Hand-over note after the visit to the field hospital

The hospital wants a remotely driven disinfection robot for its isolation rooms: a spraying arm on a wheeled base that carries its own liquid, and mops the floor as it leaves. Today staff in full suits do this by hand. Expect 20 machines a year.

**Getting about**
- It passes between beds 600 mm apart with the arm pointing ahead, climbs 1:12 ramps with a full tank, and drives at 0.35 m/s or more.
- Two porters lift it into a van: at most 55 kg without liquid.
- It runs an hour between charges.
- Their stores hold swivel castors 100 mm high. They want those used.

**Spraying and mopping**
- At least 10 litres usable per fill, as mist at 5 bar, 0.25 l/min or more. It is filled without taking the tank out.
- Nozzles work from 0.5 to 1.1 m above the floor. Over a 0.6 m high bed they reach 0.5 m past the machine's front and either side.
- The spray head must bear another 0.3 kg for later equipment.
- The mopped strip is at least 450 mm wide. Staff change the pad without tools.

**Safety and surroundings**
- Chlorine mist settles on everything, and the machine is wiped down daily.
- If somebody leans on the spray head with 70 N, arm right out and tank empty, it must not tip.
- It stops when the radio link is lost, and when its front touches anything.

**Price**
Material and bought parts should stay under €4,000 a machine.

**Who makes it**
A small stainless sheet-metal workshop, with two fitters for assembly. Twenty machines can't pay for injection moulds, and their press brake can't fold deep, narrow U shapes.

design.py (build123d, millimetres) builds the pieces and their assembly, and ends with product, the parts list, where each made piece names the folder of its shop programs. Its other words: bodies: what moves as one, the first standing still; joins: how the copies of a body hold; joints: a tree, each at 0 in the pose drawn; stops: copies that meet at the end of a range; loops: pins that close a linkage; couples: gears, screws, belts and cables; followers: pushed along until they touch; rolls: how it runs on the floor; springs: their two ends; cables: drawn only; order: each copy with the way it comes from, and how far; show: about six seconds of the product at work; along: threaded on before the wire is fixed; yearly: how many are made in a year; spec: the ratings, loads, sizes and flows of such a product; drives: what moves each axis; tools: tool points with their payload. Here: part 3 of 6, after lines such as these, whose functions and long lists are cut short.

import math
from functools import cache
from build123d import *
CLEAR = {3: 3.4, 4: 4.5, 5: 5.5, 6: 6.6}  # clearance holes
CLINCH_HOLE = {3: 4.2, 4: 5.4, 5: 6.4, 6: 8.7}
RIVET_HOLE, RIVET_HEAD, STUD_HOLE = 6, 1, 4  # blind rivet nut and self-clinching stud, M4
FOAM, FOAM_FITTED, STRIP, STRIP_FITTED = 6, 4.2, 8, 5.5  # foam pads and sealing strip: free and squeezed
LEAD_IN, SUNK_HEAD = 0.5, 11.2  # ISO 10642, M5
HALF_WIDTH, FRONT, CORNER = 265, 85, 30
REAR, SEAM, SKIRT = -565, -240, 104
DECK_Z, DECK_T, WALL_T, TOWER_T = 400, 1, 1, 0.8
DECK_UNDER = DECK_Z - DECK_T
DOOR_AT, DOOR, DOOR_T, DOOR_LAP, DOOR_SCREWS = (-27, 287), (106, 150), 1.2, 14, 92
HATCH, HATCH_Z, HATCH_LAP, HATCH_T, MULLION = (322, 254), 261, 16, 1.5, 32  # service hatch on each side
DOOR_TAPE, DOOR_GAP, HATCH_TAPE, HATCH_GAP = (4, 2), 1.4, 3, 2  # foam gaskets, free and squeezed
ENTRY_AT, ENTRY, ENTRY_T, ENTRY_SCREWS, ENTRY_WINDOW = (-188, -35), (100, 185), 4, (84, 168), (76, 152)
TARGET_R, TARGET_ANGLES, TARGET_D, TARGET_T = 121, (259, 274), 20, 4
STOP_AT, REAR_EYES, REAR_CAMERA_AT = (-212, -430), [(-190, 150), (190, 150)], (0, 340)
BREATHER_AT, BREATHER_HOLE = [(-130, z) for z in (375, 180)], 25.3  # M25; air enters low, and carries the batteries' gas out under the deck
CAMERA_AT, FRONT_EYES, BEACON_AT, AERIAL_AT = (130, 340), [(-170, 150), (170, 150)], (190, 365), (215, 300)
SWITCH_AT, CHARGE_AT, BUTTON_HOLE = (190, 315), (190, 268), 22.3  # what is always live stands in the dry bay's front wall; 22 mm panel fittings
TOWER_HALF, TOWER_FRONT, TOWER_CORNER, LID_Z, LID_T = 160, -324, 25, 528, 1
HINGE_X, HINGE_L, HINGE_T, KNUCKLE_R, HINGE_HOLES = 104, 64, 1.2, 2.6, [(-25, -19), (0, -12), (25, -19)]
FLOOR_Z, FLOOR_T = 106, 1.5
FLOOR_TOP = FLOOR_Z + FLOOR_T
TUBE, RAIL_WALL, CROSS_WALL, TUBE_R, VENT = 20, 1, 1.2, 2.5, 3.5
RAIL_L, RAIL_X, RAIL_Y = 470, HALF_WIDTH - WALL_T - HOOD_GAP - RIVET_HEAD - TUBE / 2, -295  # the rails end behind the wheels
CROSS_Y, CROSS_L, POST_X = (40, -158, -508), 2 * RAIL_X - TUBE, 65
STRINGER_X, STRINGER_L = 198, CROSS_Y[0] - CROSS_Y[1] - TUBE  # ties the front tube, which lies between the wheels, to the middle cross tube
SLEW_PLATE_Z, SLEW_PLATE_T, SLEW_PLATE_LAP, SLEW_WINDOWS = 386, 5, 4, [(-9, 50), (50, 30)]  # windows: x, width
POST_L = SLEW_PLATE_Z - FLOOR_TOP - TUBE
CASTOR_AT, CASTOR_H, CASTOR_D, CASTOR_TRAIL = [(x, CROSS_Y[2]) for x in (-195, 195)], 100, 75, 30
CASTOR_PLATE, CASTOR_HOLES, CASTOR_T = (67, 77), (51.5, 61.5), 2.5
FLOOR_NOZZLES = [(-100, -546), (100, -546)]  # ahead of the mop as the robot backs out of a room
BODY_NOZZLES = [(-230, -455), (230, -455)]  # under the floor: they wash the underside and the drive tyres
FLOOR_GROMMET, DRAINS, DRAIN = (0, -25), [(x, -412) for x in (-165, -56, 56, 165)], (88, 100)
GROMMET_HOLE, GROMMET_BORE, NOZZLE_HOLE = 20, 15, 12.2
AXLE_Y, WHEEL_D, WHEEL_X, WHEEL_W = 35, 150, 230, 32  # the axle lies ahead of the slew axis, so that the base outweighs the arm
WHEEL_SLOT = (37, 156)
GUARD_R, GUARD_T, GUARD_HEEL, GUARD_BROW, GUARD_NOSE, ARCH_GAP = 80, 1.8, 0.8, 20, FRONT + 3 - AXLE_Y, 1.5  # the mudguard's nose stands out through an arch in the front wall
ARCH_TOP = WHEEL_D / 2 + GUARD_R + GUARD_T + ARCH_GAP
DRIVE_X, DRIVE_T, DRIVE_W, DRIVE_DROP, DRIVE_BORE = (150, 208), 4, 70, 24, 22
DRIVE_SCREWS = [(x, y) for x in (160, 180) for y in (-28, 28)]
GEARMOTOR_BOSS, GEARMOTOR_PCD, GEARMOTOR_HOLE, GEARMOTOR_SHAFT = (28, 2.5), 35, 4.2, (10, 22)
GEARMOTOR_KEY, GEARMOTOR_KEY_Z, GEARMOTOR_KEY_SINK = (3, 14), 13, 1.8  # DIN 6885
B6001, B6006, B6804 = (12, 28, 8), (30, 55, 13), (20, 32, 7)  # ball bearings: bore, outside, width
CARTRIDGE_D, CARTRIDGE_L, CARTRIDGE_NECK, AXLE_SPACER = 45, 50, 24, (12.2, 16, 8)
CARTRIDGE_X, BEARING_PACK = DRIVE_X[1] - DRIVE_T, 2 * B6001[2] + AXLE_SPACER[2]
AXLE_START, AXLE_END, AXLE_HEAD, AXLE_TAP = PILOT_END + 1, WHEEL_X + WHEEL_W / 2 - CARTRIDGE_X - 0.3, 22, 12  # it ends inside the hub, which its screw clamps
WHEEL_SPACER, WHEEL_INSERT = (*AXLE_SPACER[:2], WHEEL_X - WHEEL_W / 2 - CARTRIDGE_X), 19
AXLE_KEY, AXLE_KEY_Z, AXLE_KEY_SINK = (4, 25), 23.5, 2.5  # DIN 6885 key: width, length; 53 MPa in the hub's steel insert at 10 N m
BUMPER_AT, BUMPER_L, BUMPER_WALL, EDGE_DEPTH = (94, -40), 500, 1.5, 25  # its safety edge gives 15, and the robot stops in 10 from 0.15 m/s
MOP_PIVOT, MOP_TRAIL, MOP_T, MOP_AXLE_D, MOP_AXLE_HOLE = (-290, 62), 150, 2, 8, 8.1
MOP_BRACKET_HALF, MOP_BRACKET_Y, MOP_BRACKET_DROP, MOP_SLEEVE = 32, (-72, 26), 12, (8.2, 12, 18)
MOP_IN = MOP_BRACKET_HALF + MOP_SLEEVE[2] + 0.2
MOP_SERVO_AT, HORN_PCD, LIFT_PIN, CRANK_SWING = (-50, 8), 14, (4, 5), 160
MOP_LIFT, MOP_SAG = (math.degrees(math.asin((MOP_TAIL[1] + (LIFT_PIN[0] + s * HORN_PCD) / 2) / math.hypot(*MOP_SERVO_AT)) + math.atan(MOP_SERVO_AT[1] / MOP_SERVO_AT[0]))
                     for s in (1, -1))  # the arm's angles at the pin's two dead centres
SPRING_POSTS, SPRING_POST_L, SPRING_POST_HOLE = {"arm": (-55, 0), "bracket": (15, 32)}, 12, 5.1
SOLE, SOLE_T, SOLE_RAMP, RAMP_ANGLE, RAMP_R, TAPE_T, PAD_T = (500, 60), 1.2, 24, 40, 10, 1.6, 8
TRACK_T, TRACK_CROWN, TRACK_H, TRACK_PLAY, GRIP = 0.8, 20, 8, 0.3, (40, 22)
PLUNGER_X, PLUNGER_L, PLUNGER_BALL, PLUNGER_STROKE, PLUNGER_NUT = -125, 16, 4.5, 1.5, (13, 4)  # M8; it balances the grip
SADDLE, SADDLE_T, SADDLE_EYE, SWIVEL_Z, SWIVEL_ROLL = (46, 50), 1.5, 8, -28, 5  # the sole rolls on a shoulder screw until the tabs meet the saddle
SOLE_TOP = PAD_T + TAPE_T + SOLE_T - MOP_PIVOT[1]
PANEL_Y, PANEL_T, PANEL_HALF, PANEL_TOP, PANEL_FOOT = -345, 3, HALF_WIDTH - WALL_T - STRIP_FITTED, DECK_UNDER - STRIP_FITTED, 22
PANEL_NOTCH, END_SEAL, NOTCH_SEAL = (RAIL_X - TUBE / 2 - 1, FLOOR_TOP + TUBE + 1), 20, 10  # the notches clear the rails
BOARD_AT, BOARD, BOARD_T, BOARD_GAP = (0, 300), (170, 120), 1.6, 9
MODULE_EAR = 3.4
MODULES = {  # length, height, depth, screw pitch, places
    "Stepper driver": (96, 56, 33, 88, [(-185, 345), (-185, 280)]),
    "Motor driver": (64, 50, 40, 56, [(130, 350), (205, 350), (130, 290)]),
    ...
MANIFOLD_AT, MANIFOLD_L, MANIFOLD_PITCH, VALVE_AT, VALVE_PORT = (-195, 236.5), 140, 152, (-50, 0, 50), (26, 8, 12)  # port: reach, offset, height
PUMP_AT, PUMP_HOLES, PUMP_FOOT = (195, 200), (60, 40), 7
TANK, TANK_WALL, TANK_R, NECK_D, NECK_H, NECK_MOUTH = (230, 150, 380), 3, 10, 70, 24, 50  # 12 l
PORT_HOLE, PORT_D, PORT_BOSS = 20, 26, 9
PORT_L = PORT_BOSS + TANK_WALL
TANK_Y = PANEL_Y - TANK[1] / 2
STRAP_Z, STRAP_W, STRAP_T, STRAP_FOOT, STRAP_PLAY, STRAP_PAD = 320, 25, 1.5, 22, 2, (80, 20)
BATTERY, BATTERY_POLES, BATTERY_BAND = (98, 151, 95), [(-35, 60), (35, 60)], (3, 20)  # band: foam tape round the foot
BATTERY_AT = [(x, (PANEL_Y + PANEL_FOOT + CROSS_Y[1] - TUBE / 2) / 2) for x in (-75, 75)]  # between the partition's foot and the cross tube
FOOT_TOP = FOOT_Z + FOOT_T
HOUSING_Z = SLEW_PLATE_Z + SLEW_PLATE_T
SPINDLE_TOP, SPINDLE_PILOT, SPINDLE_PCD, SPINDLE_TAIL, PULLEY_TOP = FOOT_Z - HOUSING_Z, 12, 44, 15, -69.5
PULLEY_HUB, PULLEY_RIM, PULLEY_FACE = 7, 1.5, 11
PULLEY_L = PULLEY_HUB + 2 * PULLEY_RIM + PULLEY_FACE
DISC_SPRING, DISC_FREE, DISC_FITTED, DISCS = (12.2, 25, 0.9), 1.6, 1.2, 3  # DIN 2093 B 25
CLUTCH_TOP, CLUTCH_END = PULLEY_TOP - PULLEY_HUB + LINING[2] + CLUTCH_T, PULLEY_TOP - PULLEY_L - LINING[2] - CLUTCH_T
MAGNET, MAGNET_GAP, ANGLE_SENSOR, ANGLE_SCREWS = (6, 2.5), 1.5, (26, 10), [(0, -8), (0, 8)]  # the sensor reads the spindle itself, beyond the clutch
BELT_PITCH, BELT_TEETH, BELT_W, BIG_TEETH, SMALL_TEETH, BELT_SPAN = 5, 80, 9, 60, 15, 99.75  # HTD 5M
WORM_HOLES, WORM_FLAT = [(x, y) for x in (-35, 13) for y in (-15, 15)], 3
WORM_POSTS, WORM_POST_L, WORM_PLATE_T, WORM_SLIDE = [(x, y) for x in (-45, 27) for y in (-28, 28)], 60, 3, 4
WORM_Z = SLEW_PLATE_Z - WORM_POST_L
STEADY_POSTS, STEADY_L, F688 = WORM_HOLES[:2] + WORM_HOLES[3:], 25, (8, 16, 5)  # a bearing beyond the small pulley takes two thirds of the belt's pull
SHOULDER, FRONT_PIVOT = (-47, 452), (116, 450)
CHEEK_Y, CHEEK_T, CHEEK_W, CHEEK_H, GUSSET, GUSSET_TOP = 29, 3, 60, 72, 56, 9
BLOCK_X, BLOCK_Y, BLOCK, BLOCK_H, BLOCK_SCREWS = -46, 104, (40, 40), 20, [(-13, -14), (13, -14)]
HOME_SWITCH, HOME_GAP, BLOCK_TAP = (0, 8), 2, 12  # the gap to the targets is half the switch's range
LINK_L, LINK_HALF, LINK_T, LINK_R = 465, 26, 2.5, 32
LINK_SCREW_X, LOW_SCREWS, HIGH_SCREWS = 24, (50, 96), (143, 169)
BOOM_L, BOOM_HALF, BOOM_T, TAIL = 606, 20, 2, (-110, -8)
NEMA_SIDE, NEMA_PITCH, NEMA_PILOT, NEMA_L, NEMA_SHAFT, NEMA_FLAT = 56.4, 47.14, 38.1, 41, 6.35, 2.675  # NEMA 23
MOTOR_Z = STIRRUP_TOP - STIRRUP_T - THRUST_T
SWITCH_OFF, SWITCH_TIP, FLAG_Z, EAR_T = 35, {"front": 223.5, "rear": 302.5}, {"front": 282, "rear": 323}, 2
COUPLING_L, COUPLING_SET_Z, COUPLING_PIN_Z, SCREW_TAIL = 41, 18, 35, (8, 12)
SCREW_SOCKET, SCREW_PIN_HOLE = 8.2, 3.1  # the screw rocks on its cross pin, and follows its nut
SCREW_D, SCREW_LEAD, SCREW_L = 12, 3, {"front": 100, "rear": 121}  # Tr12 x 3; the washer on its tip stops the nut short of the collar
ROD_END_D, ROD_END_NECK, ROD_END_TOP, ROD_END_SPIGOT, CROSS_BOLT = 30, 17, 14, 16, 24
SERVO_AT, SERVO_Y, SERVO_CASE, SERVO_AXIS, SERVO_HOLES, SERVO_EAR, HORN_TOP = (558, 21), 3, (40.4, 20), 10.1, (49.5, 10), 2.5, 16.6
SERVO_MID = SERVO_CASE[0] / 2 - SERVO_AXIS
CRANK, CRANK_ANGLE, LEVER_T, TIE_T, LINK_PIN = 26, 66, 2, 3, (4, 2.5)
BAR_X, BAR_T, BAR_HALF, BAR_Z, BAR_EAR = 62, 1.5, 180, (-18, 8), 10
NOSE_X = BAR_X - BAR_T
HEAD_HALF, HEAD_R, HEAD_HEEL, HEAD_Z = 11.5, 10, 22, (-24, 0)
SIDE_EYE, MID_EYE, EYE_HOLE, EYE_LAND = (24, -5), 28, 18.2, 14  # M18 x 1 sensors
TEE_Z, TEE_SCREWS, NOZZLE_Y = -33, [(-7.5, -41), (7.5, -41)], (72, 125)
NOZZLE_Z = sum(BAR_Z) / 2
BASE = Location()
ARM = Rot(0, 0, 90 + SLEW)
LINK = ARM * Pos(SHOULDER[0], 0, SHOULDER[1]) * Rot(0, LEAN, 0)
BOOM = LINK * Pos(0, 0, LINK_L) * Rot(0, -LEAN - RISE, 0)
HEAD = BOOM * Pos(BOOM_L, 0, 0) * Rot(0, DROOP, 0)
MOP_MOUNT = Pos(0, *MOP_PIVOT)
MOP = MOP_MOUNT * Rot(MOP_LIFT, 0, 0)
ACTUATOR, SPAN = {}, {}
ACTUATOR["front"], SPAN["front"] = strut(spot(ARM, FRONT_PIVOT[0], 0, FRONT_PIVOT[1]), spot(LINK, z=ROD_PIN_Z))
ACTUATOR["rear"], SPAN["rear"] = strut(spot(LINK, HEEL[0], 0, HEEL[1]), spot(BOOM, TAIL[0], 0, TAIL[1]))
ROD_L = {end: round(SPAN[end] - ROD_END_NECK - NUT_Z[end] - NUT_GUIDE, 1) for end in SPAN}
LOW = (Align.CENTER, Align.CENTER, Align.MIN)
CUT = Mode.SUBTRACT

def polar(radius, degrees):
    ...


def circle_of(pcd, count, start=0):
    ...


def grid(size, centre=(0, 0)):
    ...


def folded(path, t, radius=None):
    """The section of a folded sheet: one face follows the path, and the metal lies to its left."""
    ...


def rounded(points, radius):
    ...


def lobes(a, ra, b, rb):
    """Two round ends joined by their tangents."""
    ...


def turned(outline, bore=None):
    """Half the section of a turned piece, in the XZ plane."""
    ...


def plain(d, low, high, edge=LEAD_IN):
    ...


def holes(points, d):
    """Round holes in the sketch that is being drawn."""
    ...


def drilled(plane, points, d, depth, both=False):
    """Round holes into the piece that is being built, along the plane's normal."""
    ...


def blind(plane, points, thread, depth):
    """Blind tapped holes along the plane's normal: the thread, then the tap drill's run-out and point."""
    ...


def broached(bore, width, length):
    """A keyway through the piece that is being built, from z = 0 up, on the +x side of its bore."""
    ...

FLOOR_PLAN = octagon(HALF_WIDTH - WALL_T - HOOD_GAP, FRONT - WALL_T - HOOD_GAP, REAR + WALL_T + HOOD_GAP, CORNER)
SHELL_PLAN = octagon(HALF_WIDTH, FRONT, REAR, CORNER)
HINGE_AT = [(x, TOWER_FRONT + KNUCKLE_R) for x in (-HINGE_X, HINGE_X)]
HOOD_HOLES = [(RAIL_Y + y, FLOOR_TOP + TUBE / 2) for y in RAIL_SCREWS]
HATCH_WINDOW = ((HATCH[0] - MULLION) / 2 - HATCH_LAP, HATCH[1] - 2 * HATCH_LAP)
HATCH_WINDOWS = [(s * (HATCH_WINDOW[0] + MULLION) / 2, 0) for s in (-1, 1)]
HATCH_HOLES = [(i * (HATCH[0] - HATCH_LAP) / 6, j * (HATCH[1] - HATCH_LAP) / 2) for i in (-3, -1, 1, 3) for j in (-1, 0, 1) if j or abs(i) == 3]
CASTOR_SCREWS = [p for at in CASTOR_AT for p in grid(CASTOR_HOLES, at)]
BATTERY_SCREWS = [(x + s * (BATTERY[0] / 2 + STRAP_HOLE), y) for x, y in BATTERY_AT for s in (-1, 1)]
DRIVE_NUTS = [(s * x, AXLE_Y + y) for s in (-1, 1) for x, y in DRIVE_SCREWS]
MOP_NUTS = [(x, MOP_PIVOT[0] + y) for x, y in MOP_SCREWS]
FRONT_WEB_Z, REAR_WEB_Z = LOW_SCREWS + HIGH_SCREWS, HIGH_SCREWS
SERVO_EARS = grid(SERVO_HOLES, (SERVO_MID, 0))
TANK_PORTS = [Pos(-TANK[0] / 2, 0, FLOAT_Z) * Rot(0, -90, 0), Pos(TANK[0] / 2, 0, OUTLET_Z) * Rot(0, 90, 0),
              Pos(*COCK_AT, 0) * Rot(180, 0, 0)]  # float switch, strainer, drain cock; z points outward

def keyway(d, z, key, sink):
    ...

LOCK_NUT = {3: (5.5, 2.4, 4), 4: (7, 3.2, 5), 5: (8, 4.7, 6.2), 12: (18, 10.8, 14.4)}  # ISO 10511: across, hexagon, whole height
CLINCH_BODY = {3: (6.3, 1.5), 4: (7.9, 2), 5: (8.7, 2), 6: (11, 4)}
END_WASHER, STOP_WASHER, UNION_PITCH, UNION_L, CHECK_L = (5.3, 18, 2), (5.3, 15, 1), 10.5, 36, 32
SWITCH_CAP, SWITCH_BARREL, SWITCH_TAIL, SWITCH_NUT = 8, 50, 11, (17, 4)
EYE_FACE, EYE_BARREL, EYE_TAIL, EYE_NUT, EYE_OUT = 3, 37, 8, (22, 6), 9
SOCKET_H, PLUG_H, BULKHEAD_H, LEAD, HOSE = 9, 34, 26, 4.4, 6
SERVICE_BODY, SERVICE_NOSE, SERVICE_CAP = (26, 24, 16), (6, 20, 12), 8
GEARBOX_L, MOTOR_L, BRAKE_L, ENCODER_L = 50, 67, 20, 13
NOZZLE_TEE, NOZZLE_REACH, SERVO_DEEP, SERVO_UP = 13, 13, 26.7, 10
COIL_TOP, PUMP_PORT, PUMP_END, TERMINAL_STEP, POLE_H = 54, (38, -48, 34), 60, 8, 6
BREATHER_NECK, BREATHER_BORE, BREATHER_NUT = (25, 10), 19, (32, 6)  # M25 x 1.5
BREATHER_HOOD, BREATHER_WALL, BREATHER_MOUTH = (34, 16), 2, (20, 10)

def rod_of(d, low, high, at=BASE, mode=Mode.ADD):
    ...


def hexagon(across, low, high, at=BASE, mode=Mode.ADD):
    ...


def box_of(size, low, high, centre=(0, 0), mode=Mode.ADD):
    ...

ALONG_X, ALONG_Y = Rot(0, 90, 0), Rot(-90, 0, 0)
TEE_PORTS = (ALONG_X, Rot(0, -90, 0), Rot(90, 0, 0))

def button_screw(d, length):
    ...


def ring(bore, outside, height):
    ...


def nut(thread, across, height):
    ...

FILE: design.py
def lock_nut(thread):
    across, metal, height = LOCK_NUT[thread]
    with BuildPart() as piece:
        hexagon(across, 0, metal)
        rod_of(across - 0.5, metal, height)
        rod_of(thread, 0, height, mode=CUT)
    return piece.part


def flanged_screw(d, length):
    with BuildPart() as screw:
        add(button_screw(d, length))
        add(ring(d, 11.8, 1))  # ISO 7380-2, M5
    return screw.part


def rivet_nut():
    """Drawn without the collar that folds out behind the wall"""
    with BuildPart() as piece:
        revolve(turned([(RIVET_HOLE, -10, 0.4), (RIVET_HOLE, 0), (9, 0), (9, RIVET_HEAD)], [(4, -10), (4, -5.5), (4.7, -5.5), (4.7, RIVET_HEAD)]), Axis.Z)
    return piece.part


def male_standoff(length):
    with BuildPart() as piece:
        hexagon(7, 0, length)
        rod_of(4, -8, 0)
        rod_of(4, length - 10, length, mode=CUT)
    return piece.part


def foam(length, width, thick=FOAM):
    with BuildPart() as piece:
        box_of((length, width), 0, thick)
    return piece.part


def door_gasket():
    (width, thick), opening = DOOR_TAPE, [side - 2 * DOOR_LAP for side in DOOR]
    with BuildPart() as gasket:
        with BuildSketch():
            RectangleRounded(*[side + 2 * width for side in opening], 5 + width)
            RectangleRounded(*opening, 5, mode=CUT)
        extrude(amount=thick)
    return gasket.part


def hatch_gasket():
    with BuildPart() as gasket:
        with BuildSketch():
            RectangleRounded(*HATCH, 6)
            with Locations(*HATCH_WINDOWS):
                RectangleRounded(*HATCH_WINDOW, 8, mode=CUT)
            holes(HATCH_HOLES, CLEAR[4])
        extrude(amount=HATCH_TAPE)
    return gasket.part


def clinch_nut(thread):
    body, height = CLINCH_BODY[thread]
    with BuildPart() as piece:
        rod_of(body, 0, height)
        rod_of(CLINCH_HOLE[thread], -0.9, 0)
        rod_of(thread, -1, height, mode=CUT)
    return piece.part


def dowel(d, length):
    with BuildPart() as pin:
        revolve(turned(plain(d, 0, length, 0.3)), Axis.Z)
    return pin.part


def inner_ring(size):
    return ring(size[0], round(0.7 * size[0] + 0.3 * size[1], 1), size[2])


def outer_ring(size):
    return ring(round(0.7 * size[0] + 0.3 * size[1] + 0.4, 1), size[1], size[2])


def flanged_ring(size):
    """Its flange stands on z = 0, with the rest below."""
    bore = round(0.7 * size[0] + 0.3 * size[1] + 0.4, 1)
    with BuildPart() as piece:
        add(Pos(0, 0, 1.1 - size[2]) * outer_ring(size))
        add(ring(bore, size[1] + 2, 1.1))
    return piece.part


def circlip(groove, outside, thick):
    with BuildPart() as clip:
        add(ring(groove, outside, thick))
        box_of((outside, 2), 0, thick, (outside / 2, 0), CUT)
    return clip.part


def key(size):
    with BuildPart() as piece:
        extrude(keyway(0, 0, size, 0), size[0])
    return piece.part


def disc_spring():
    """As fitted, with its outer edge on z = 0."""
    bore, outside, thick = DISC_SPRING
    with BuildPart() as disc:
        revolve(turned([(outside, 0), (outside, thick)], [(bore, DISC_FITTED - thick), (bore, DISC_FITTED)]), Axis.Z)
    return disc.part


def tube_plug(wall):
    """Its head stands on the tube's end, z = 0; its ribs are drawn as one sleeve"""
    with BuildPart() as plug:
        with BuildSketch():
            RectangleRounded(TUBE, TUBE, TUBE_R)
        extrude(amount=3)
        fillet(plug.edges().group_by(Axis.Z)[-1], 1.2)
        with BuildSketch():
            RectangleRounded(TUBE - 2 * wall, TUBE - 2 * wall, TUBE_R - wall)
            Rectangle(14, 14, mode=CUT)
        extrude(amount=-11)
    return plug.part


def plunger_body():
    """Its nose lies on z = 0, with the slot on top."""
    with BuildPart() as body_:
        revolve(turned(plain(8, 0, PLUNGER_L, 0.6)), Axis.Z)
        rod_of(PLUNGER_BALL + 0.1, 0, 10, mode=CUT)
        box_of((8, 1.2), PLUNGER_L - 1.5, PLUNGER_L, mode=CUT)
    return body_.part


def plunger_ball():
    with BuildPart() as ball:
        Sphere(PLUNGER_BALL / 2, align=LOW)
    return ball.part


def grommet(panel):
    with BuildPart() as piece:
        revolve(turned([(GROMMET_HOLE + 0.5, -2), (GROMMET_HOLE + 3, 0), (GROMMET_HOLE, 0), (GROMMET_HOLE, panel), (25, panel), (25, panel + 2, 1)], plain(GROMMET_BORE, -2, panel + 2, 1)), Axis.Z)
    return piece.part


def flange_housing(size):
    bore, pitch, width, flange, height, _, hole = size
    with BuildPart() as housing:
        with BuildSketch():
            for side in (-1, 1):
                add(lobes((0, 0), width / 2, (side * pitch / 2, 0), hole / 2 + 3.6))
            holes([(-pitch / 2, 0), (pitch / 2, 0)], hole)
        extrude(amount=flange)
        revolve(turned([(width - 2.5, flange), (width - 2.5, height, 1.2)]), Axis.Z)
        rod_of(2 * bore + 2.2, 0, height, mode=CUT)
    return housing.part


def flange_insert(size):
    bore, *_, height, whole, _ = size
    with BuildPart() as insert:
        rod_of(2 * bore + 2, 1, height - 1)
        rod_of(bore + 6, 1, whole)
        rod_of(bore, 0, whole, mode=CUT)
        rod_of(3, 0, bore, Pos(0, 0, whole - 1.8) * ALONG_Y, CUT)
    return insert.part


def stepper_slice(low, high):
    with BuildPart() as block:
        box_of((NEMA_SIDE, NEMA_SIDE), low, high)
        chamfer(block.edges().filter_by(Axis.Z), 3)
    return block.part


def stepper_stator():
    with BuildPart() as stator:
        add(stepper_slice(7 - NEMA_L, 0))
        rod_of(NEMA_PILOT, 0, 1.6)
        rod_of(NEMA_SHAFT + 0.1, -20, 2, mode=CUT)
        drilled(Plane.XY, grid((NEMA_PITCH, NEMA_PITCH)), 4, -10)
    return stator.part


def stepper_plug():
    with BuildPart() as plug:
        box_of((10, 18), -NEMA_L + 1, -NEMA_L + 11, (-NEMA_SIDE / 2 - 5, 0))
    return plug.part


def flatted_shaft(d, flat, low, start, high):
    with BuildPart() as shaft:
        revolve(turned([(d, low), (d, high, 0.4)]), Axis.Z)
        box_of((d, d), start, high, (flat + d / 2, 0), CUT)
    return shaft.part


def lead_screw(end):
    with BuildPart() as screw:
        revolve(turned([(SCREW_TAIL[0], -SCREW_TAIL[1], LEAD_IN), (SCREW_TAIL[0], 0), (SCREW_D, 0, LEAD_IN), (SCREW_D, SCREW_L[end], 1.5)]), Axis.Z)
        drilled(Plane.XZ, [(0, COUPLING_PIN_Z - COUPLING_L)], SCREW_PIN_HOLE, SCREW_D, both=True)
        blind(Plane((0, 0, SCREW_L[end]), z_dir=(0, 0, -1)), [(0, 0)], 5, 12)
    return screw.part


def switch_barrel():
    with BuildPart() as barrel_:
        rod_of(12, -SWITCH_CAP - SWITCH_BARREL, -SWITCH_CAP)
    return barrel_.part


def switch_ends():
    back = -SWITCH_CAP - SWITCH_BARREL
    with BuildPart() as ends:
        revolve(turned([(10.8, -SWITCH_CAP), (10.8, 0, 1)]), Axis.Z)
        revolve(turned([(10, back - SWITCH_TAIL, 2), (10, back)]), Axis.Z)
    return ends.part


def eye_barrel():
    with BuildPart() as barrel_:
        rod_of(18, -EYE_FACE - EYE_BARREL, -EYE_FACE)
    return barrel_.part


def eye_ends():
    back = -EYE_FACE - EYE_BARREL
    with BuildPart() as ends:
        revolve(turned([(16.5, -EYE_FACE), (16.5, 0, 0.6)]), Axis.Z)
        drilled(Plane.XY, [(-3.5, 0), (3.5, 0)], 5.5, -0.8)  # emitter and receiver
        revolve(turned([(7, back - EYE_TAIL, 1), (7, back - 3), (16.5, back - 3, 1.5), (16.5, back)]), Axis.Z)
    return ends.part


def eye_nut():
    with BuildPart() as piece:
        revolve(turned(plain(EYE_NUT[0] + 2, 0, EYE_NUT[1], 0.8), [(18, 0), (18, EYE_NUT[1])]), Axis.Z)
        drilled(Plane.XY, circle_of(EYE_NUT[0] + 4.4, 8), 4, EYE_NUT[1])  # finger grips
    return piece.part


def servo_case():
    with BuildPart() as case:
        box_of(SERVO_CASE, 8 - SERVO_DEEP, SERVO_UP, (SERVO_MID, 0))
        fillet(case.edges().filter_by(Axis.Z), 1)
        with BuildSketch():
            with Locations((SERVO_MID, 0)):
                RectangleRounded(SERVO_HOLES[0] + 5, SERVO_CASE[1] - 1, 1.5)
            holes(SERVO_EARS, CLEAR[3])  # the bores of its eyelets
        extrude(amount=SERVO_EAR)
        rod_of(13, SERVO_UP, SERVO_UP + 1.6)
        rod_of(6, SERVO_UP - 4, SERVO_UP + 2, mode=CUT)
    return case.part


def servo_base():
    with BuildPart() as base:
        box_of(SERVO_CASE, -SERVO_DEEP, 8 - SERVO_DEEP, (SERVO_MID, 0))
        fillet(base.edges().filter_by(Axis.Z), 1)
        chamfer(base.faces().sort_by(Axis.Z)[0].edges(), 0.6)
    return base.part

def servo_output(disc):
    """The 25-tooth output with its metal horn screwed on: an arm, or a disc."""
    with BuildPart() as output:
        rod_of(5.9, SERVO_UP - 4, HORN_TOP - 1)
        rod_of(9, SERVO_UP + 2, HORN_TOP - 1)
        with BuildSketch(Plane.XY.offset(HORN_TOP - (3 if disc else 2))):
            if disc:
                Circle(10)
                holes(circle_of(HORN_PCD, 2), 3)
            else:
                add(lobes((0, 0), 5, (CRANK, 0), 4))
                holes([(CRANK, 0)], LINK_PIN[0] + 0.1)
        extrude(amount=3 if disc else 2)
        if not disc:
            rod_of(5.4, HORN_TOP, HORN_TOP + 1.5)
    return output.part


def nozzle_body(through):
    """A slip-lock brass tee or elbow; z = 0 bears on the spray bar, and the hoses go in along x."""
    with BuildPart() as body_:
        rod_of(12, -NOZZLE_TEE - 6, 0)
        rod_of(12, -NOZZLE_REACH if through else 0, NOZZLE_REACH, Pos(0, 0, -NOZZLE_TEE) * ALONG_X)
        rod_of(6, -NOZZLE_REACH if through else 0, NOZZLE_REACH, Pos(0, 0, -NOZZLE_TEE) * ALONG_X, CUT)
        rod_of(5, -NOZZLE_TEE, 0, mode=CUT)
    return body_.part


def mist_nozzle():
    with BuildPart() as nozzle:
        rod_of(5, -7, 0)
        hexagon(9, 0, 4)
        revolve(turned([(8, 4), (8, 11, 1.5)]), Axis.Z)
        rod_of(2.5, -7, 9, mode=CUT)
        rod_of(0.4, 9, 11, mode=CUT)
    return nozzle.part


def hose_tee():
    """A push-in tee that lies on z = 0, with its run along x and its branch toward -y."""
    lying = Pos(0, 0, 6.5)
    with BuildPart() as tee:
        rod_of(13, -18, 18, lying * ALONG_X)
        rod_of(12.6, -18, 0, lying * ALONG_Y)
        box_of((23, 12), 0, 5, (0, -6))
        rod_of(6, -19, 19, lying * ALONG_X, CUT)
        rod_of(6, -19, 0, lying * ALONG_Y, CUT)
        for turn in TEE_PORTS:
            rod_of(8, 14, 18, lying * turn, CUT)
        drilled(Plane.XY, [(y, z - TEE_Z) for y, z in TEE_SCREWS], CLEAR[3], 13)
        drilled(Plane.XY.offset(5), [(y, z - TEE_Z) for y, z in TEE_SCREWS], 6, 9)
    return tee.part


def release_collar(d, height):
    with BuildPart() as collar:
        revolve(turned([(8, -4), (8, 0), (d, 0), (d, height, 0.5)], [(6, -4), (6, height)]), Axis.Z)
    return collar.part


def tee_collars():
    with BuildPart() as collars:
        for turn in TEE_PORTS:
            add(Pos(0, 0, 6.5) * turn * Pos(0, 0, 18) * release_collar(12, 3.5))
    return collars.part


def bulkhead():
    with BuildPart() as fitting:
        rod_of(12, -18, 0)
        hexagon(15, 0, 6)
        rod_of(13, 6, BULKHEAD_H)
        rod_of(6, -18, BULKHEAD_H, mode=CUT)
        rod_of(8, BULKHEAD_H - 4, BULKHEAD_H, mode=CUT)
    return fitting.part


def panel_socket(contacts):
    with BuildPart() as socket:
        rod_of(12, -10, SOCKET_H)
        hexagon(14, 0, 2.5)
        rod_of(9, 3, SOCKET_H, mode=CUT)
        drilled(Plane.XY, contacts, 1, 3)
    return socket.part


def cable_plug():
    with BuildPart() as plug:
        revolve(turned([(15, 3, LEAD_IN), (15, 13, LEAD_IN), (12.5, 13), (12.5, 26, 1), (8, 26), (8, PLUG_H, 1)]), Axis.Z)
        rod_of(12, 3, SOCKET_H, mode=CUT)
        rod_of(LEAD, 3, PLUG_H, mode=CUT)
    return plug.part


def service_plug(cap=False):
    """The plug with its nose toward +x, or the cap that seals the nose."""
    joint = Plane.YZ.offset(SERVICE_BODY[0] / 2 - SERVICE_CAP)
    with BuildPart() as plug:
        Box(*SERVICE_BODY, align=LOW)
        fillet(plug.edges(), 2.5)
        split(bisect_by=joint, keep=Keep.TOP if cap else Keep.BOTTOM)
        with Locations(joint.origin + (SERVICE_NOSE[0] / 2, 0, SERVICE_BODY[2] / 2)):
            Box(*SERVICE_NOSE, mode=CUT if cap else Mode.ADD)
    return plug.part


def check_valve():
    with BuildPart() as fitting:
        revolve(turned(plain(11, -CHECK_L / 2, CHECK_L / 2, 1), [(HOSE, -CHECK_L / 2), (HOSE, CHECK_L / 2)]), Axis.Z)
    return fitting.part


def hose_union():
    """Two inlets side by side toward -z, and the outlet toward +z."""
    half = UNION_L / 2
    with BuildPart() as fitting:
        with BuildSketch():
            SlotCenterToCenter(UNION_PITCH, UNION_PITCH, rotation=90)
        extrude(amount=-half)
        rod_of(UNION_PITCH, 0, half)
        drilled(Plane.XY.offset(-2), [(0, s * UNION_PITCH / 2) for s in (-1, 1)], HOSE, -half)
        rod_of(HOSE, -5, half, mode=CUT)
    return fitting.part


def hinge_leaf(fixed):
    """A stop hinge round an outside corner; the pin lies along x."""
    step, back, face = HINGE_L / 5, -KNUCKLE_R, HINGE_T - KNUCKLE_R
    with BuildPart() as leaf:
        for k in (-2, 0, 2) if fixed else (-1, 1):
            with Locations((k * step, 0, 0)):
                Cylinder(KNUCKLE_R, step - 0.2, rotation=(0, 90, 0))
            if fixed:
                box_of((step - 0.2, HINGE_T), -4, 0, (k * step, (back + face) / 2))
            else:
                box_of((step - 0.2, 4), back, face, (k * step, -2))
                box_of((step - 0.2, 5.5), -0.6, 0.6, (k * step, 2.75))  # meets the fixed leaf when the lid is open
        if fixed:
            box_of((HINGE_L, HINGE_T), -22, -3.2, (0, (back + face) / 2))
            rod_of(2.8, -2 * step, 2 * step, ALONG_X)
        else:
            box_of((HINGE_L, 21), back, face, (0, -13.7))
            rod_of(2.9, -HINGE_L, HINGE_L, ALONG_X, CUT)
            drilled(Plane.XY, HINGE_HOLES, CLEAR[3], back)
    return leaf.part


# The parts below lie in the base

def gearbox():
    with BuildPart() as box:
        rod_of(42, -GEARBOX_L, 0)
        rod_of(GEARMOTOR_BOSS[0], 0, GEARMOTOR_BOSS[1])
        rod_of(GEARMOTOR_SHAFT[0] + 0.1, -12, 3, mode=CUT)
        drilled(Plane.XY, circle_of(GEARMOTOR_PCD, 4, 45), 4, -8)
    return box.part


def gearmotor_can():
    """The motor, then its brake with the release lever downward, then the encoder's cap."""
    brake = -GEARBOX_L - MOTOR_L
    cap = brake - BRAKE_L
    with BuildPart() as can:
        revolve(turned([(37, cap - ENCODER_L, 2), (37, cap), (42, cap, 1), (42, brake, 0.5), (41.8, brake), (41.8, -GEARBOX_L)]), Axis.Z)
        box_of((22, 8), cap + 8, cap + 11, (29, 0))
    return can.part


def gearmotor_shaft():
    d, length = GEARMOTOR_SHAFT
    with BuildPart() as shaft:
        revolve(turned([(d - 0.02, -12), (d - 0.02, length, LEAD_IN)]), Axis.Z)
        extrude(keyway(d, GEARMOTOR_KEY_Z, GEARMOTOR_KEY, GEARMOTOR_KEY_SINK), GEARMOTOR_KEY_SINK, mode=CUT)
    return shaft.part


def wheel_hub():
    half = WHEEL_W / 2
    with BuildPart() as hub_:
        revolve(turned([(32, -half), (32, -4), (112, -4), (112, -half + 1), (124, -half + 1), (124, half - 1), (112, half - 1), (112, 4), (32, 4), (32, half)]), Axis.Z)
        hexagon(WHEEL_INSERT, -half, half, mode=CUT)
        drilled(Plane.XY, circle_of(74, 6), 26, half, both=True)
    return hub_.part


def wheel_insert():
    with BuildPart() as insert:
        add(nut(B6001[0], WHEEL_INSERT, WHEEL_W))
        broached(B6001[0], AXLE_KEY[0], WHEEL_W)
    return insert.part


def tyre():
    with BuildPart() as piece:
        add(Pos(0, 0, -WHEEL_W / 2) * ring(124, WHEEL_D, WHEEL_W))
        fillet(piece.edges().filter_by(GeomType.CIRCLE).sort_by(SortBy.RADIUS)[-2:], 6)
    return piece.part


def safety_edge():
    """A hollow rubber profile along x, with its foot on z = 0."""
    with BuildPart() as edge:
        for wall, mode in ((0, Mode.ADD), (2, CUT)):
            with BuildSketch(Plane.YZ):
                with Locations((0, wall)):
                    Rectangle(TUBE - 2 * wall, EDGE_DEPTH - TUBE / 2 - wall, align=(Align.CENTER, Align.MIN))
                with Locations((0, EDGE_DEPTH - TUBE / 2)):
                    Circle(TUBE / 2 - wall)
            extrude(amount=BUMPER_L / 2 - wall, both=True, mode=mode)
    return edge.part


def skirt_seal():
    """The bead that shuts the dry bay between floor and skirt, and round the mudguards in their arches."""
    guard = WHEEL_SLOT[0] + 2 * GUARD_T
    with BuildPart() as bead:
        with BuildSketch(Plane.XY.offset(SKIRT)):
            add(rounded(SHELL_PLAN, 2 * WALL_T))
            offset(amount=-WALL_T)
            add(rounded(FLOOR_PLAN, 3), mode=CUT)
        extrude(amount=DECK_UNDER - SKIRT)
        with BuildSketch(Plane.XZ.offset(-FRONT)):
            Rectangle(2 * HALF_WIDTH, 2 * FLOOR_TOP)
            with Locations((-WHEEL_X, 0), (WHEEL_X, 0)):
                Rectangle(guard + 8 * ARCH_GAP, 2 * (ARCH_TOP + 2 * ARCH_GAP))
                Rectangle(guard, 2 * (ARCH_TOP - ARCH_GAP), mode=CUT)
        extrude(amount=FRONT - PANEL_Y, mode=Mode.INTERSECT)
    return bead.part


def notch_seal():
    """The sealant that fills the partition's notch round the right rail, out to the wall; it lies about y = 0."""
    with BuildPart() as bead:
        with BuildSketch(Plane.XZ):
            with Locations((PANEL_NOTCH[0], FLOOR_TOP)):
                Rectangle(HALF_WIDTH - WALL_T - PANEL_NOTCH[0], PANEL_NOTCH[1] - FLOOR_TOP, align=Align.MIN)
            with Locations((RAIL_X, FLOOR_TOP + TUBE / 2)):
                RectangleRounded(TUBE, TUBE, TUBE_R, mode=CUT)
        extrude(amount=NOTCH_SEAL / 2, both=True)
    return bead.part


CASTOR_AXLE = Pos(0, -CASTOR_TRAIL, CASTOR_D / 2 - CASTOR_H) * ALONG_X


def castor_plate():
    with BuildPart() as plate:
        with BuildSketch():
            RectangleRounded(*CASTOR_PLATE, 6)
            holes(grid(CASTOR_HOLES), CLEAR[6])
        extrude(amount=-CASTOR_T)
        revolve(turned([(15, -17), (15, -14.1), (10, -14.1), (10, -7), (46, -7), (46, -CASTOR_T)]), Axis.Z)  # ball race and king pin
    return plate.part


def castor_fork():
    with BuildPart() as fork:
        with BuildSketch(Plane.XZ):
            add(folded([(18.5, -CASTOR_H), (18.5, -11.5), (-18.5, -11.5), (-18.5, -CASTOR_H)], CASTOR_T))
        extrude(amount=CASTOR_D, both=True)
        with BuildSketch(Plane.YZ):
            add(lobes((0, -10), 25, (-CASTOR_TRAIL, CASTOR_D / 2 - CASTOR_H), 10))
        extrude(amount=20, both=True, mode=Mode.INTERSECT)
        rod_of(48, -11.5, -7)
        rod_of(10.2, -20, 0, mode=CUT)
        rod_of(8, -19, 19, CASTOR_AXLE)
        hexagon(13, 18.5, 23.5, CASTOR_AXLE)
        hexagon(13, -23.5, -18.5, CASTOR_AXLE)
    return fork.part


def castor_wheel():
    with BuildPart() as wheel:
        rod_of(CASTOR_D, -12.5, 12.5, CASTOR_AXLE)
        fillet(wheel.edges().filter_by(GeomType.CIRCLE), 4)
        rod_of(18, -15.8, 15.8, CASTOR_AXLE)
        rod_of(8.2, -16, 16, CASTOR_AXLE, CUT)
    return wheel.part


def worm_gearbox():
    with BuildPart() as box:
        box_of((58, 40), -33, 0, (-11, 0))
        fillet(box.edges().filter_by(Axis.Z), 3)
        rod_of(13, 0, 1)
        rod_of(8.1, -30, 1, mode=CUT)
        drilled(Plane.XY, WORM_HOLES, 4, -6)
    return box.part


def worm_can():
    with BuildPart() as can:
        rod_of(31.5, -92, -40, Pos(0, 0, -16.5) * ALONG_X)
        rod_of(28, -104, -92, Pos(0, 0, -16.5) * ALONG_X)  # encoder
    return can.part


def angle_sensor():
    with BuildPart() as sensor:
        revolve(turned(plain(ANGLE_SENSOR[0], 0, ANGLE_SENSOR[1])), Axis.Z)
        drilled(Plane.XY, ANGLE_SCREWS, 3, 6)
    return sensor.part


# The belt's pitch line runs clockwise from the top of the large pulley; the small one lies at +x
BIG_R, SMALL_R = (teeth * BELT_PITCH / (2 * math.pi) for teeth in (BIG_TEETH, SMALL_TEETH))
BELT_SLOPE = math.asin((BIG_R - SMALL_R) / BELT_SPAN)
BELT_RUN, BELT_WRAP, BELT_LAND, BELT_BACK = BELT_SPAN * math.cos(BELT_SLOPE), SMALL_R * (math.pi - 2 * BELT_SLOPE), 0.6, 1.2
BIG_PHASE = 90 - math.degrees(BELT_SLOPE) + 180 / BIG_TEETH
SMALL_PHASE = 90 - math.degrees(BELT_SLOPE + (BELT_PITCH / 2 - BELT_RUN) / SMALL_R)


def belt_point(s, out):
    if s < BELT_RUN:
        return Vector(polar(BIG_R + out, 90 - math.degrees(BELT_SLOPE))) + Vector(polar(s, -math.degrees(BELT_SLOPE)))
    if s < BELT_RUN + BELT_WRAP:
        return Vector(BELT_SPAN, 0) + Vector(polar(SMALL_R + out, 90 - math.degrees(BELT_SLOPE + (s - BELT_RUN) / SMALL_R)))
    if s < 2 * BELT_RUN + BELT_WRAP:
        upper = belt_point(2 * BELT_RUN + BELT_WRAP - s - 1e-9, out)
        return Vector(upper.X, -upper.Y)
    return Vector(polar(BIG_R + out, math.degrees(BELT_SLOPE - (s - 2 * BELT_RUN - BELT_WRAP) / BIG_R) - 90))


def belt():
    tooth = [(-1.5, 0), (-0.9, 1.8), (0.9, 1.8), (1.5, 0)]
    with BuildPart() as piece:
        with BuildSketch():
            add(lobes((0, 0), BIG_R + BELT_BACK, (BELT_SPAN, 0), SMALL_R + BELT_BACK))
            Polygon(*[belt_point((k + 0.5) * BELT_PITCH + u, -BELT_LAND - deep) for k in range(BELT_TEETH) for u, deep in tooth], align=None, mode=CUT)
        extrude(amount=BELT_W / 2, both=True)
    return piece.part


def pulley(teeth, phase, bore, hub_d=0, screw=0):
    """The teeth lie a hub's length under z = 0. One with a hub has flanges too, and a set screw along x."""
    tip = teeth * BELT_PITCH / math.pi - 2 * BELT_LAND - 0.1
    with BuildPart() as piece:
        rod_of(tip, -PULLEY_L, -PULLEY_HUB)
        with BuildSketch(Plane.XY.offset(-PULLEY_HUB)):
            with PolarLocations(tip / 2, teeth, phase):
                Polygon((0.5, -1.9), (0.5, 1.9), (-2.1, 1.1), (-2.1, -1.1), align=None)
        extrude(amount=PULLEY_HUB - PULLEY_L, mode=CUT)
        if hub_d:
            rod_of(tip + 4.6, -PULLEY_L, PULLEY_RIM - PULLEY_L)
            rod_of(tip + 4.6, -PULLEY_HUB - PULLEY_RIM, -PULLEY_HUB)
            rod_of(hub_d, -PULLEY_HUB, 0)
            rod_of(screw, 0, hub_d, Pos(0, 0, -PULLEY_HUB / 2) * ALONG_X, CUT)
        rod_of(bore, -PULLEY_L, 0, mode=CUT)
    return piece.part


def module(name):
    """A cased module with two screw ears, lying on z = 0."""
    length, height, depth, pitch, _ = MODULES[name]
    with BuildPart() as case:
        box_of((length, height), 0, MODULE_EAR)
        box_of((length - 16, height), 0, depth)
        box_of((length - 24, 9), depth - TERMINAL_STEP, depth, (0, 4.5 - height / 2), CUT)  # terminal strip
        drilled(Plane.XY, [(-pitch / 2, 0), (pitch / 2, 0)], CLEAR[3], MODULE_EAR)
    return case.part


def battery_band():
    thick, high = BATTERY_BAND
    with BuildPart() as band:
        box_of([side + 2 * thick for side in BATTERY[:2]], 0, high)
        box_of(BATTERY[:2], 0, high, mode=CUT)
    return band.part


def battery():
    with BuildPart() as case:
        box_of(BATTERY[:2], 0, BATTERY[2])
        fillet(case.edges().filter_by(Axis.Y).group_by(Axis.Z)[-1], 2)
        for pole in BATTERY_POLES:
            box_of((6.3, 12), BATTERY[2], BATTERY[2] + POLE_H, pole)
    return case.part


def tank_boss():
    """Its flange is spun onto the tank's wall, z = 0."""
    with BuildPart() as boss:
        revolve(turned([(PORT_HOLE, -TANK_WALL, LEAD_IN), (PORT_HOLE, 0), (PORT_D, 0), (PORT_D, 3)]), Axis.Z)
        hexagon(22, 3, PORT_BOSS)
        rod_of(16, -TANK_WALL, PORT_BOSS, mode=CUT)
    return boss.part


def tank_neck():
    with BuildPart() as neck:
        revolve(turned([(NECK_MOUTH, -TANK_WALL, LEAD_IN), (NECK_MOUTH, 0), (NECK_D + 8, 0), (NECK_D + 8, 3), (NECK_D, 3), (NECK_D, NECK_H, 1)],
                       [(NECK_MOUTH - 4, -TANK_WALL), (NECK_MOUTH - 4, 1), (NECK_D - 6, 4), (NECK_D - 6, NECK_H)]), Axis.Z)
    return neck.part


def tank_cap():
    with BuildPart() as cap:
        revolve(turned([(NECK_D + 8, -18), (NECK_D + 8, 3, 2)]), Axis.Z)
        rod_of(NECK_D, -18, 0, mode=CUT)
        rod_of(2, 0, 3, mode=CUT)  # one-way vent
    return cap.part


def tank_insert(bore):
    """Screws into a port from outside: the strainer's cage with its bore, or the float switch."""
    with BuildPart() as insert:
        revolve(turned([(14, -60, 2), (14, -12), (16, -12), (16, 0), (11, 0), (11, 20)]), Axis.Z)
        hexagon(21, 0, 6)
        if bore:
            rod_of(bore, -58, 20, mode=CUT)
            for z in range(-52, -16, 8):
                rod_of(3, -8, 8, Pos(0, 0, z) * ALONG_X, CUT)
    return insert.part


def drain_cock():
    """Shut, with its handle across the flow."""
    with BuildPart() as cock:
        revolve(turned([(16, -PORT_L, LEAD_IN), (16, 0), (10, 0), (10, 36, 1)]), Axis.Z)
        hexagon(21, 0, 24)
        rod_of(6, 0, 17, Pos(0, 0, 12) * ALONG_X)
        box_of((5, 24), 8, 16, (19, 0))
        rod_of(8, -PORT_L, 6, mode=CUT)
        rod_of(7, 18, 36, mode=CUT)
    return cock.part


def pump():
    """Stands on its rubber feet on z = 0, with the motor along +y and the ports along x."""
    lying = Pos(0, 0, PUMP_PORT[2]) * ALONG_Y
    with BuildPart() as piece:
        box_of((PUMP_HOLES[0] + 14, PUMP_HOLES[1] + 14), 0, PUMP_FOOT)
        box_of((26, 50), 0, 20)
        rod_of(46, -30, PUMP_END, lying)
        rod_of(58, -65, -30, lying)
        rod_of(12, -PUMP_PORT[0], PUMP_PORT[0], Pos(0, *PUMP_PORT[1:]) * ALONG_X)
        drilled(Plane.XY, grid(PUMP_HOLES), CLEAR[4], PUMP_FOOT)
    return piece.part


def manifold():
    """Lies on z = 0 with its three coils on top, its inlet toward +x and two outlets for each valve toward -x."""
    reach, offset, height = VALVE_PORT
    with BuildPart() as piece:
        box_of((22, MANIFOLD_PITCH + 12), 0, MODULE_EAR)
        box_of((26, MANIFOLD_L), 0, 2 * height)
        rod_of(13, 0, reach, Pos(0, VALVE_AT[0], height) * ALONG_X)
        for y in VALVE_AT:
            rod_of(24, 2 * height, COIL_TOP, Pos(0, y, 0))
            for side in (-1, 1):
                rod_of(13, -reach, 0, Pos(0, y + side * offset, height) * ALONG_X)
        drilled(Plane.XY, [(0, -MANIFOLD_PITCH / 2), (0, MANIFOLD_PITCH / 2)], CLEAR[4], MODULE_EAR)
    return piece.part


def panel_part(thread, behind, *front):
    """Something with a threaded neck that goes through a panel from outside; front is its outline above z = 0."""
    with BuildPart() as piece:
        revolve(turned([(thread, -behind, 0.8), (thread, 0), *front]), Axis.Z)
    return piece.part


def wall_nozzle(sideways=False):
    with BuildPart() as nozzle:
        add(panel_part(12, 20, (18, 0), (18, 4), (10, 4), (10, 14, 2)))
        rod_of(6, -20, 10, mode=CUT)
        rod_of(0.6, 0, 6, Pos(0, 0, 9) * Rot(85 if sideways else 0, 0, 0), CUT)  # the sideways fan passes over the raised mop
    return nozzle.part


def breather():
    """An open vent under a hood that sheds the spray. Its mouth lies toward +y, and is fitted downward; the mesh in it is left out"""
    d, height = BREATHER_HOOD
    with BuildPart() as vent:
        add(panel_part(*BREATHER_NECK, (d, 0), (d, height, 1)))
        rod_of(d - 2 * BREATHER_WALL, BREATHER_WALL, height - BREATHER_WALL, mode=CUT)
        rod_of(BREATHER_BORE, -BREATHER_NECK[1], BREATHER_WALL, mode=CUT)
        with Locations((0, d / 2, height / 2)):
            Box(BREATHER_MOUTH[0], d, BREATHER_MOUTH[1], mode=CUT)
    return vent.part


def stop_head():
    with BuildPart() as head:
        revolve(turned([(24, 11), (24, 22), (40, 22, 1), (40, 36, 6)]), Axis.Z)
    return head.part


# ---- Where each copy stands

def facing(frame, points, normal, x_dir=None):
    """Places in a frame whose z points along the normal: the way from which a screw comes."""
    return [frame * Location(Plane(p, x_dir, normal)) for p in points]


def on_z(frame, points, z, side=1):
    return facing(frame, [(x, y, z) for x, y in points], (0, 0, side), (1, 0, 0))


def on_y(frame, points, y, side=1, x_dir=(1, 0, 0)):
    return facing(frame, [(x, y, z) for x, z in points], (0, side, 0), x_dir)


def on_x(frame, points, x, side=1):
    return facing(frame, [(x, y, z) for y, z in points], (side, 0, 0), (0, 1, 0))


def both_y(frame, points, y, outward=1, x_dir=(1, 0, 0)):
    return on_y(frame, points, y, outward, x_dir) + on_y(frame, points, -y, -outward, x_dir)


def both_x(frame, points, x, outward=1):
    return on_x(frame, points, -x, -outward) + on_x(frame, points, x, outward)


def each(places, *moves):
    return [place * move for place in places for move in moves]


def up(z):
    return Pos(0, 0, z)


FLIP, ORIGIN = Rot(180, 0, 0), [(0, 0)]
DRIVES = [Pos(0, AXLE_Y, WHEEL_D / 2) * Rot(0, 0, turn) for turn in (180, 0)]
AXLES = each(DRIVES, Pos(CARTRIDGE_X, 0, 0) * ALONG_X)
MOTOR_FACES = each(AXLES, up(-CARTRIDGE_L))
WHEELS = each(DRIVES, Pos(WHEEL_X, 0, 0) * ALONG_X)
BUMPER = DRIVES[1] * Pos(0, *BUMPER_AT)
RAILS = [Pos(s * RAIL_X, RAIL_Y, FLOOR_TOP + TUBE / 2) * Rot(0, 0, 90 - 90 * s) * ALONG_Y for s in (-1, 1)]
CASTORS = on_z(BASE, CASTOR_AT, CASTOR_H)
MOP_SERVO = on_x(MOP_MOUNT, [MOP_SERVO_AT], -MOP_BRACKET_HALF, -1)
MOP_HORN = MOP_SERVO[0] * Rot(0, 0, 90 - MOP_LIFT)
SOLE_FRAME, SWIVEL = MOP * Pos(0, MOP_TRAIL, SOLE_TOP - SOLE_T), MOP * Pos(0, MOP_TRAIL, SWIVEL_Z)
TRACK = SOLE_FRAME * up(SOLE_T)
PLUNGER = TRACK * Pos(PLUNGER_X, 0, TRACK_PLAY)
SPRING_SEATS = on_x(MOP_MOUNT, [SPRING_POSTS["bracket"]], MOP_BRACKET_HALF) + on_x(MOP, [SPRING_POSTS["arm"]], MOP_IN, -1)
SPINDLE = ARM * up(HOUSING_Z)
CLUTCH_PLATES = each([SPINDLE], up(CLUTCH_TOP) * FLIP, up(CLUTCH_END))
BELT = up(HOUSING_Z + PULLEY_TOP) * Rot(0, 0, -90)
WORM = Pos(0, -BELT_SPAN, WORM_Z) * FLIP
STEADY = WORM * up(WORM_PLATE_T + STEADY_L)
SMALL_PULLEY = BELT * Pos(BELT_SPAN, 0, 0)
ENTRY_TOP = Pos(*ENTRY_AT, DECK_Z + ENTRY_T)
PANEL_FACE = PANEL_Y + PANEL_T
BOARD_FRAME = on_y(BASE, [BOARD_AT], PANEL_FACE + BOARD_GAP, 1, (-1, 0, 0))[0]
MANIFOLD, PUMP = on_y(BASE, [MANIFOLD_AT, PUMP_AT], PANEL_Y, -1)
TANK_FRAME = Pos(0, TANK_Y, FLOOR_TOP)
STRAPS = on_z(BASE, BATTERY_AT, FLOOR_TOP) + on_y(BASE, [(0, STRAP_Z)], PANEL_Y, -1)
TANK_BOSSES = each([TANK_FRAME], *TANK_PORTS)
FLOAT_PORT, STRAINER_PORT, COCK_PORT = each(TANK_BOSSES, up(PORT_BOSS))
BLOCK_FRAME = ARM * Pos(BLOCK_X, BLOCK_Y, FOOT_TOP)
ENDS = ("front", "rear")
STRUTS = [ACTUATOR[end] for end in ENDS]
STEPPERS = each(STRUTS, up(MOTOR_Z))
SENSING = {"front": ACTUATOR["front"], "rear": ACTUATOR["rear"] * Rot(0, 0, 180)}  # x points to the home switch
SCREW_TIPS = [STEPPERS[k] * up(COUPLING_L + SCREW_L[end]) for k, end in enumerate(ENDS)]
ROD_ENDS = [ACTUATOR[end] * up(SPAN[end]) for end in ENDS]
ROD_FEET = [ROD_ENDS[k] * up(-ROD_END_NECK - ROD_L[end]) for k, end in enumerate(ENDS)]
SWITCHES = [SENSING[end] * Pos(SWITCH_OFF, 0, SWITCH_TIP[end]) for end in ENDS] + on_z(BLOCK_FRAME, [HOME_SWITCH], DECK_Z + TARGET_T + HOME_GAP - FOOT_TOP, -1)
BIG_BEARINGS = both_y(ARM, [SHOULDER], CHEEK_Y + CHEEK_T, x_dir=(0, 0, 1)) + both_y(LINK, [(0, LINK_L)], LINK_HALF, x_dir=(0, 0, 1))
BIG_INSERTS = each(BIG_BEARINGS, Rot(0, 0, -90))
SMALL_BEARINGS = both_y(BOOM, [TAIL], BOOM_HALF) + both_y(BOOM, [(BOOM_L, 0)], BOOM_HALF)
WEB_HOLES = [(LINK_SCREW_X, z) for z in FRONT_WEB_Z], [(-LINK_SCREW_X, z) for z in REAR_WEB_Z]
SERVO = on_y(BOOM, [SERVO_AT], SERVO_Y, -1)[0]
HORN = SERVO * Rot(0, 0, CRANK_ANGLE)
LEVER_Y = -HEAD_HALF - LEVER_T / 2
CRANK_PINS = [Vector(centre) + Vector(polar(CRANK, CRANK_ANGLE)) for centre in (SERVO_AT, (BOOM_L, 0))]
TIE_FACE = -HEAD_HALF + 0.1 - LINK_PIN[1]
EYES = both_y(HEAD, [SIDE_EYE], BAR_HALF + EYE_OUT) + on_x(HEAD, [(0, MID_EYE)], BAR_X + EYE_OUT)
TEE = facing(HEAD, [(NOSE_X, 0, TEE_Z)], (-1, 0, 0), (0, -1, 0))[0]
NOZZLE_TEES, NOZZLE_ELBOWS = ([facing(HEAD, [(BAR_X, s * y, NOZZLE_Z)], (1, 0, 0), (0, -s, 0))[0] for s in (1, -1)] for y in NOZZLE_Y)
HINGES = on_z(BASE, HINGE_AT, LID_Z + KNUCKLE_R)
WALL_NOZZLES = on_z(BASE, FLOOR_NOZZLES + BODY_NOZZLES, FLOOR_Z, -1)
STOP, CAMERA = on_z(BASE, [STOP_AT], DECK_Z), on_y(BASE, [CAMERA_AT], FRONT) + on_y(BASE, [REAR_CAMERA_AT], REAR, -1)
FORE_EYES, BACK_EYES, AERIAL = on_y(BASE, FRONT_EYES, FRONT + EYE_OUT), on_y(BASE, REAR_EYES, REAR - EYE_OUT, -1), on_y(BASE, [AERIAL_AT], REAR, -1)
MAIN_SWITCH, CHARGE, BEACON = (on_y(BASE, [at], FRONT) for at in (SWITCH_AT, CHARGE_AT, BEACON_AT))
BREATHER = on_y(BASE, BREATHER_AT, FRONT)

HOSE_UNION, HOSE_VALVE, SERVICE_PLUG = (230, 6, 19), (348, 11.5, 15), (42, -186, DECK_Z)
SERVICE_HEADING = 12
SERVICE = Pos(*SERVICE_PLUG) * Rot(0, 0, SERVICE_HEADING)


def grub_screws(bearings, size):
    return each(bearings, up(size[5] - 1.8) * ALONG_Y * up(size[0] / 2 + 3))


def bearing_screws(bearings, size):
    return each(bearings, *[Pos(s * size[1] / 2, 0, size[3]) for s in (-1, 1)])


def bearing_nuts(bearings, size, plate):
    return each(bearings, *[Pos(s * size[1] / 2, 0, -plate) * FLIP for s in (-1, 1)])


AT = {
    # Chassis
    "Floor": [up(FLOOR_Z)],
    "Castor pad": CASTORS,
    "Rail": RAILS,
    "Rail plug": each(RAILS, up(RAIL_L / 2), FLIP * up(RAIL_L / 2)),
    "Rail nut": both_x(BASE, HOOD_HOLES, RAIL_X + TUBE / 2),
    "Front tube": [Pos(0, CROSS_Y[0], FLOOR_TOP + TUBE / 2) * Rot(-90, 0, 0) * ALONG_X],
    "Cross tube": [Pos(0, y, FLOOR_TOP + TUBE / 2) * Rot(90, 0, 0) * ALONG_X for y in CROSS_Y[1:]],
    "Stringer": [Pos(s * STRINGER_X, (CROSS_Y[0] + CROSS_Y[1]) / 2, FLOOR_TOP + TUBE / 2) * Rot(0, 0, 90 + 90 * s) * ALONG_Y for s in (-1, 1)],
    "Post": on_z(BASE, [(s * POST_X, y) for s in (-1, 1) for y in CROSS_Y[:2]], SLEW_PLATE_Z - POST_L / 2),
    "Slew plate": [up(SLEW_PLATE_Z)],
    "Floor grommet": on_z(BASE, [FLOOR_GROMMET], FLOOR_Z),
    "Drive bracket nut": on_z(BASE, DRIVE_NUTS, FLOOR_TOP),
    "Castor nut": on_z(BASE, CASTOR_SCREWS, FLOOR_TOP),
    "Floor nut": on_z(BASE, MOP_NUTS, FLOOR_TOP) + on_z(BASE, BATTERY_SCREWS, FLOOR_Z, -1),
    # Wheel drives and castors
    "Drive bracket": DRIVES,
    "Drive bracket screw": [at for drive in DRIVES for at in on_z(drive, DRIVE_SCREWS, FLOOR_Z - WHEEL_D / 2 - DRIVE_T, -1)],
    "Wheel gearbox": MOTOR_FACES,
    "Wheel motor": MOTOR_FACES,
    "Wheel motor shaft": MOTOR_FACES,
    "Wheel motor key": each(MOTOR_FACES, Pos(GEARMOTOR_SHAFT[0] / 2 - GEARMOTOR_KEY_SINK, 0, GEARMOTOR_KEY_Z)),
    "Wheel motor screw": [at for axle in AXLES for at in on_z(axle, circle_of(GEARMOTOR_PCD, 4, 45), DRIVE_T)],
    "Axle housing": AXLES,
    "Axle bearing outer": each(AXLES, up(-BEARING_PACK), up(-B6001[2])),
    "Axle bearing inner": each(AXLES, up(-BEARING_PACK), up(-B6001[2])),
    "Axle spacer": each(AXLES, up(B6001[2] - BEARING_PACK)),
    "Axle": AXLES,
    "Axle bush": each(AXLES, up(AXLE_START)),
    "Axle key": each(AXLES, Pos(B6001[0] / 2 - AXLE_KEY_SINK, 0, AXLE_KEY_Z)),
    "Wheel spacer": AXLES,
    "Wheel insert": each(WHEELS, up(-WHEEL_W / 2)),
    "Wheel hub": WHEELS,
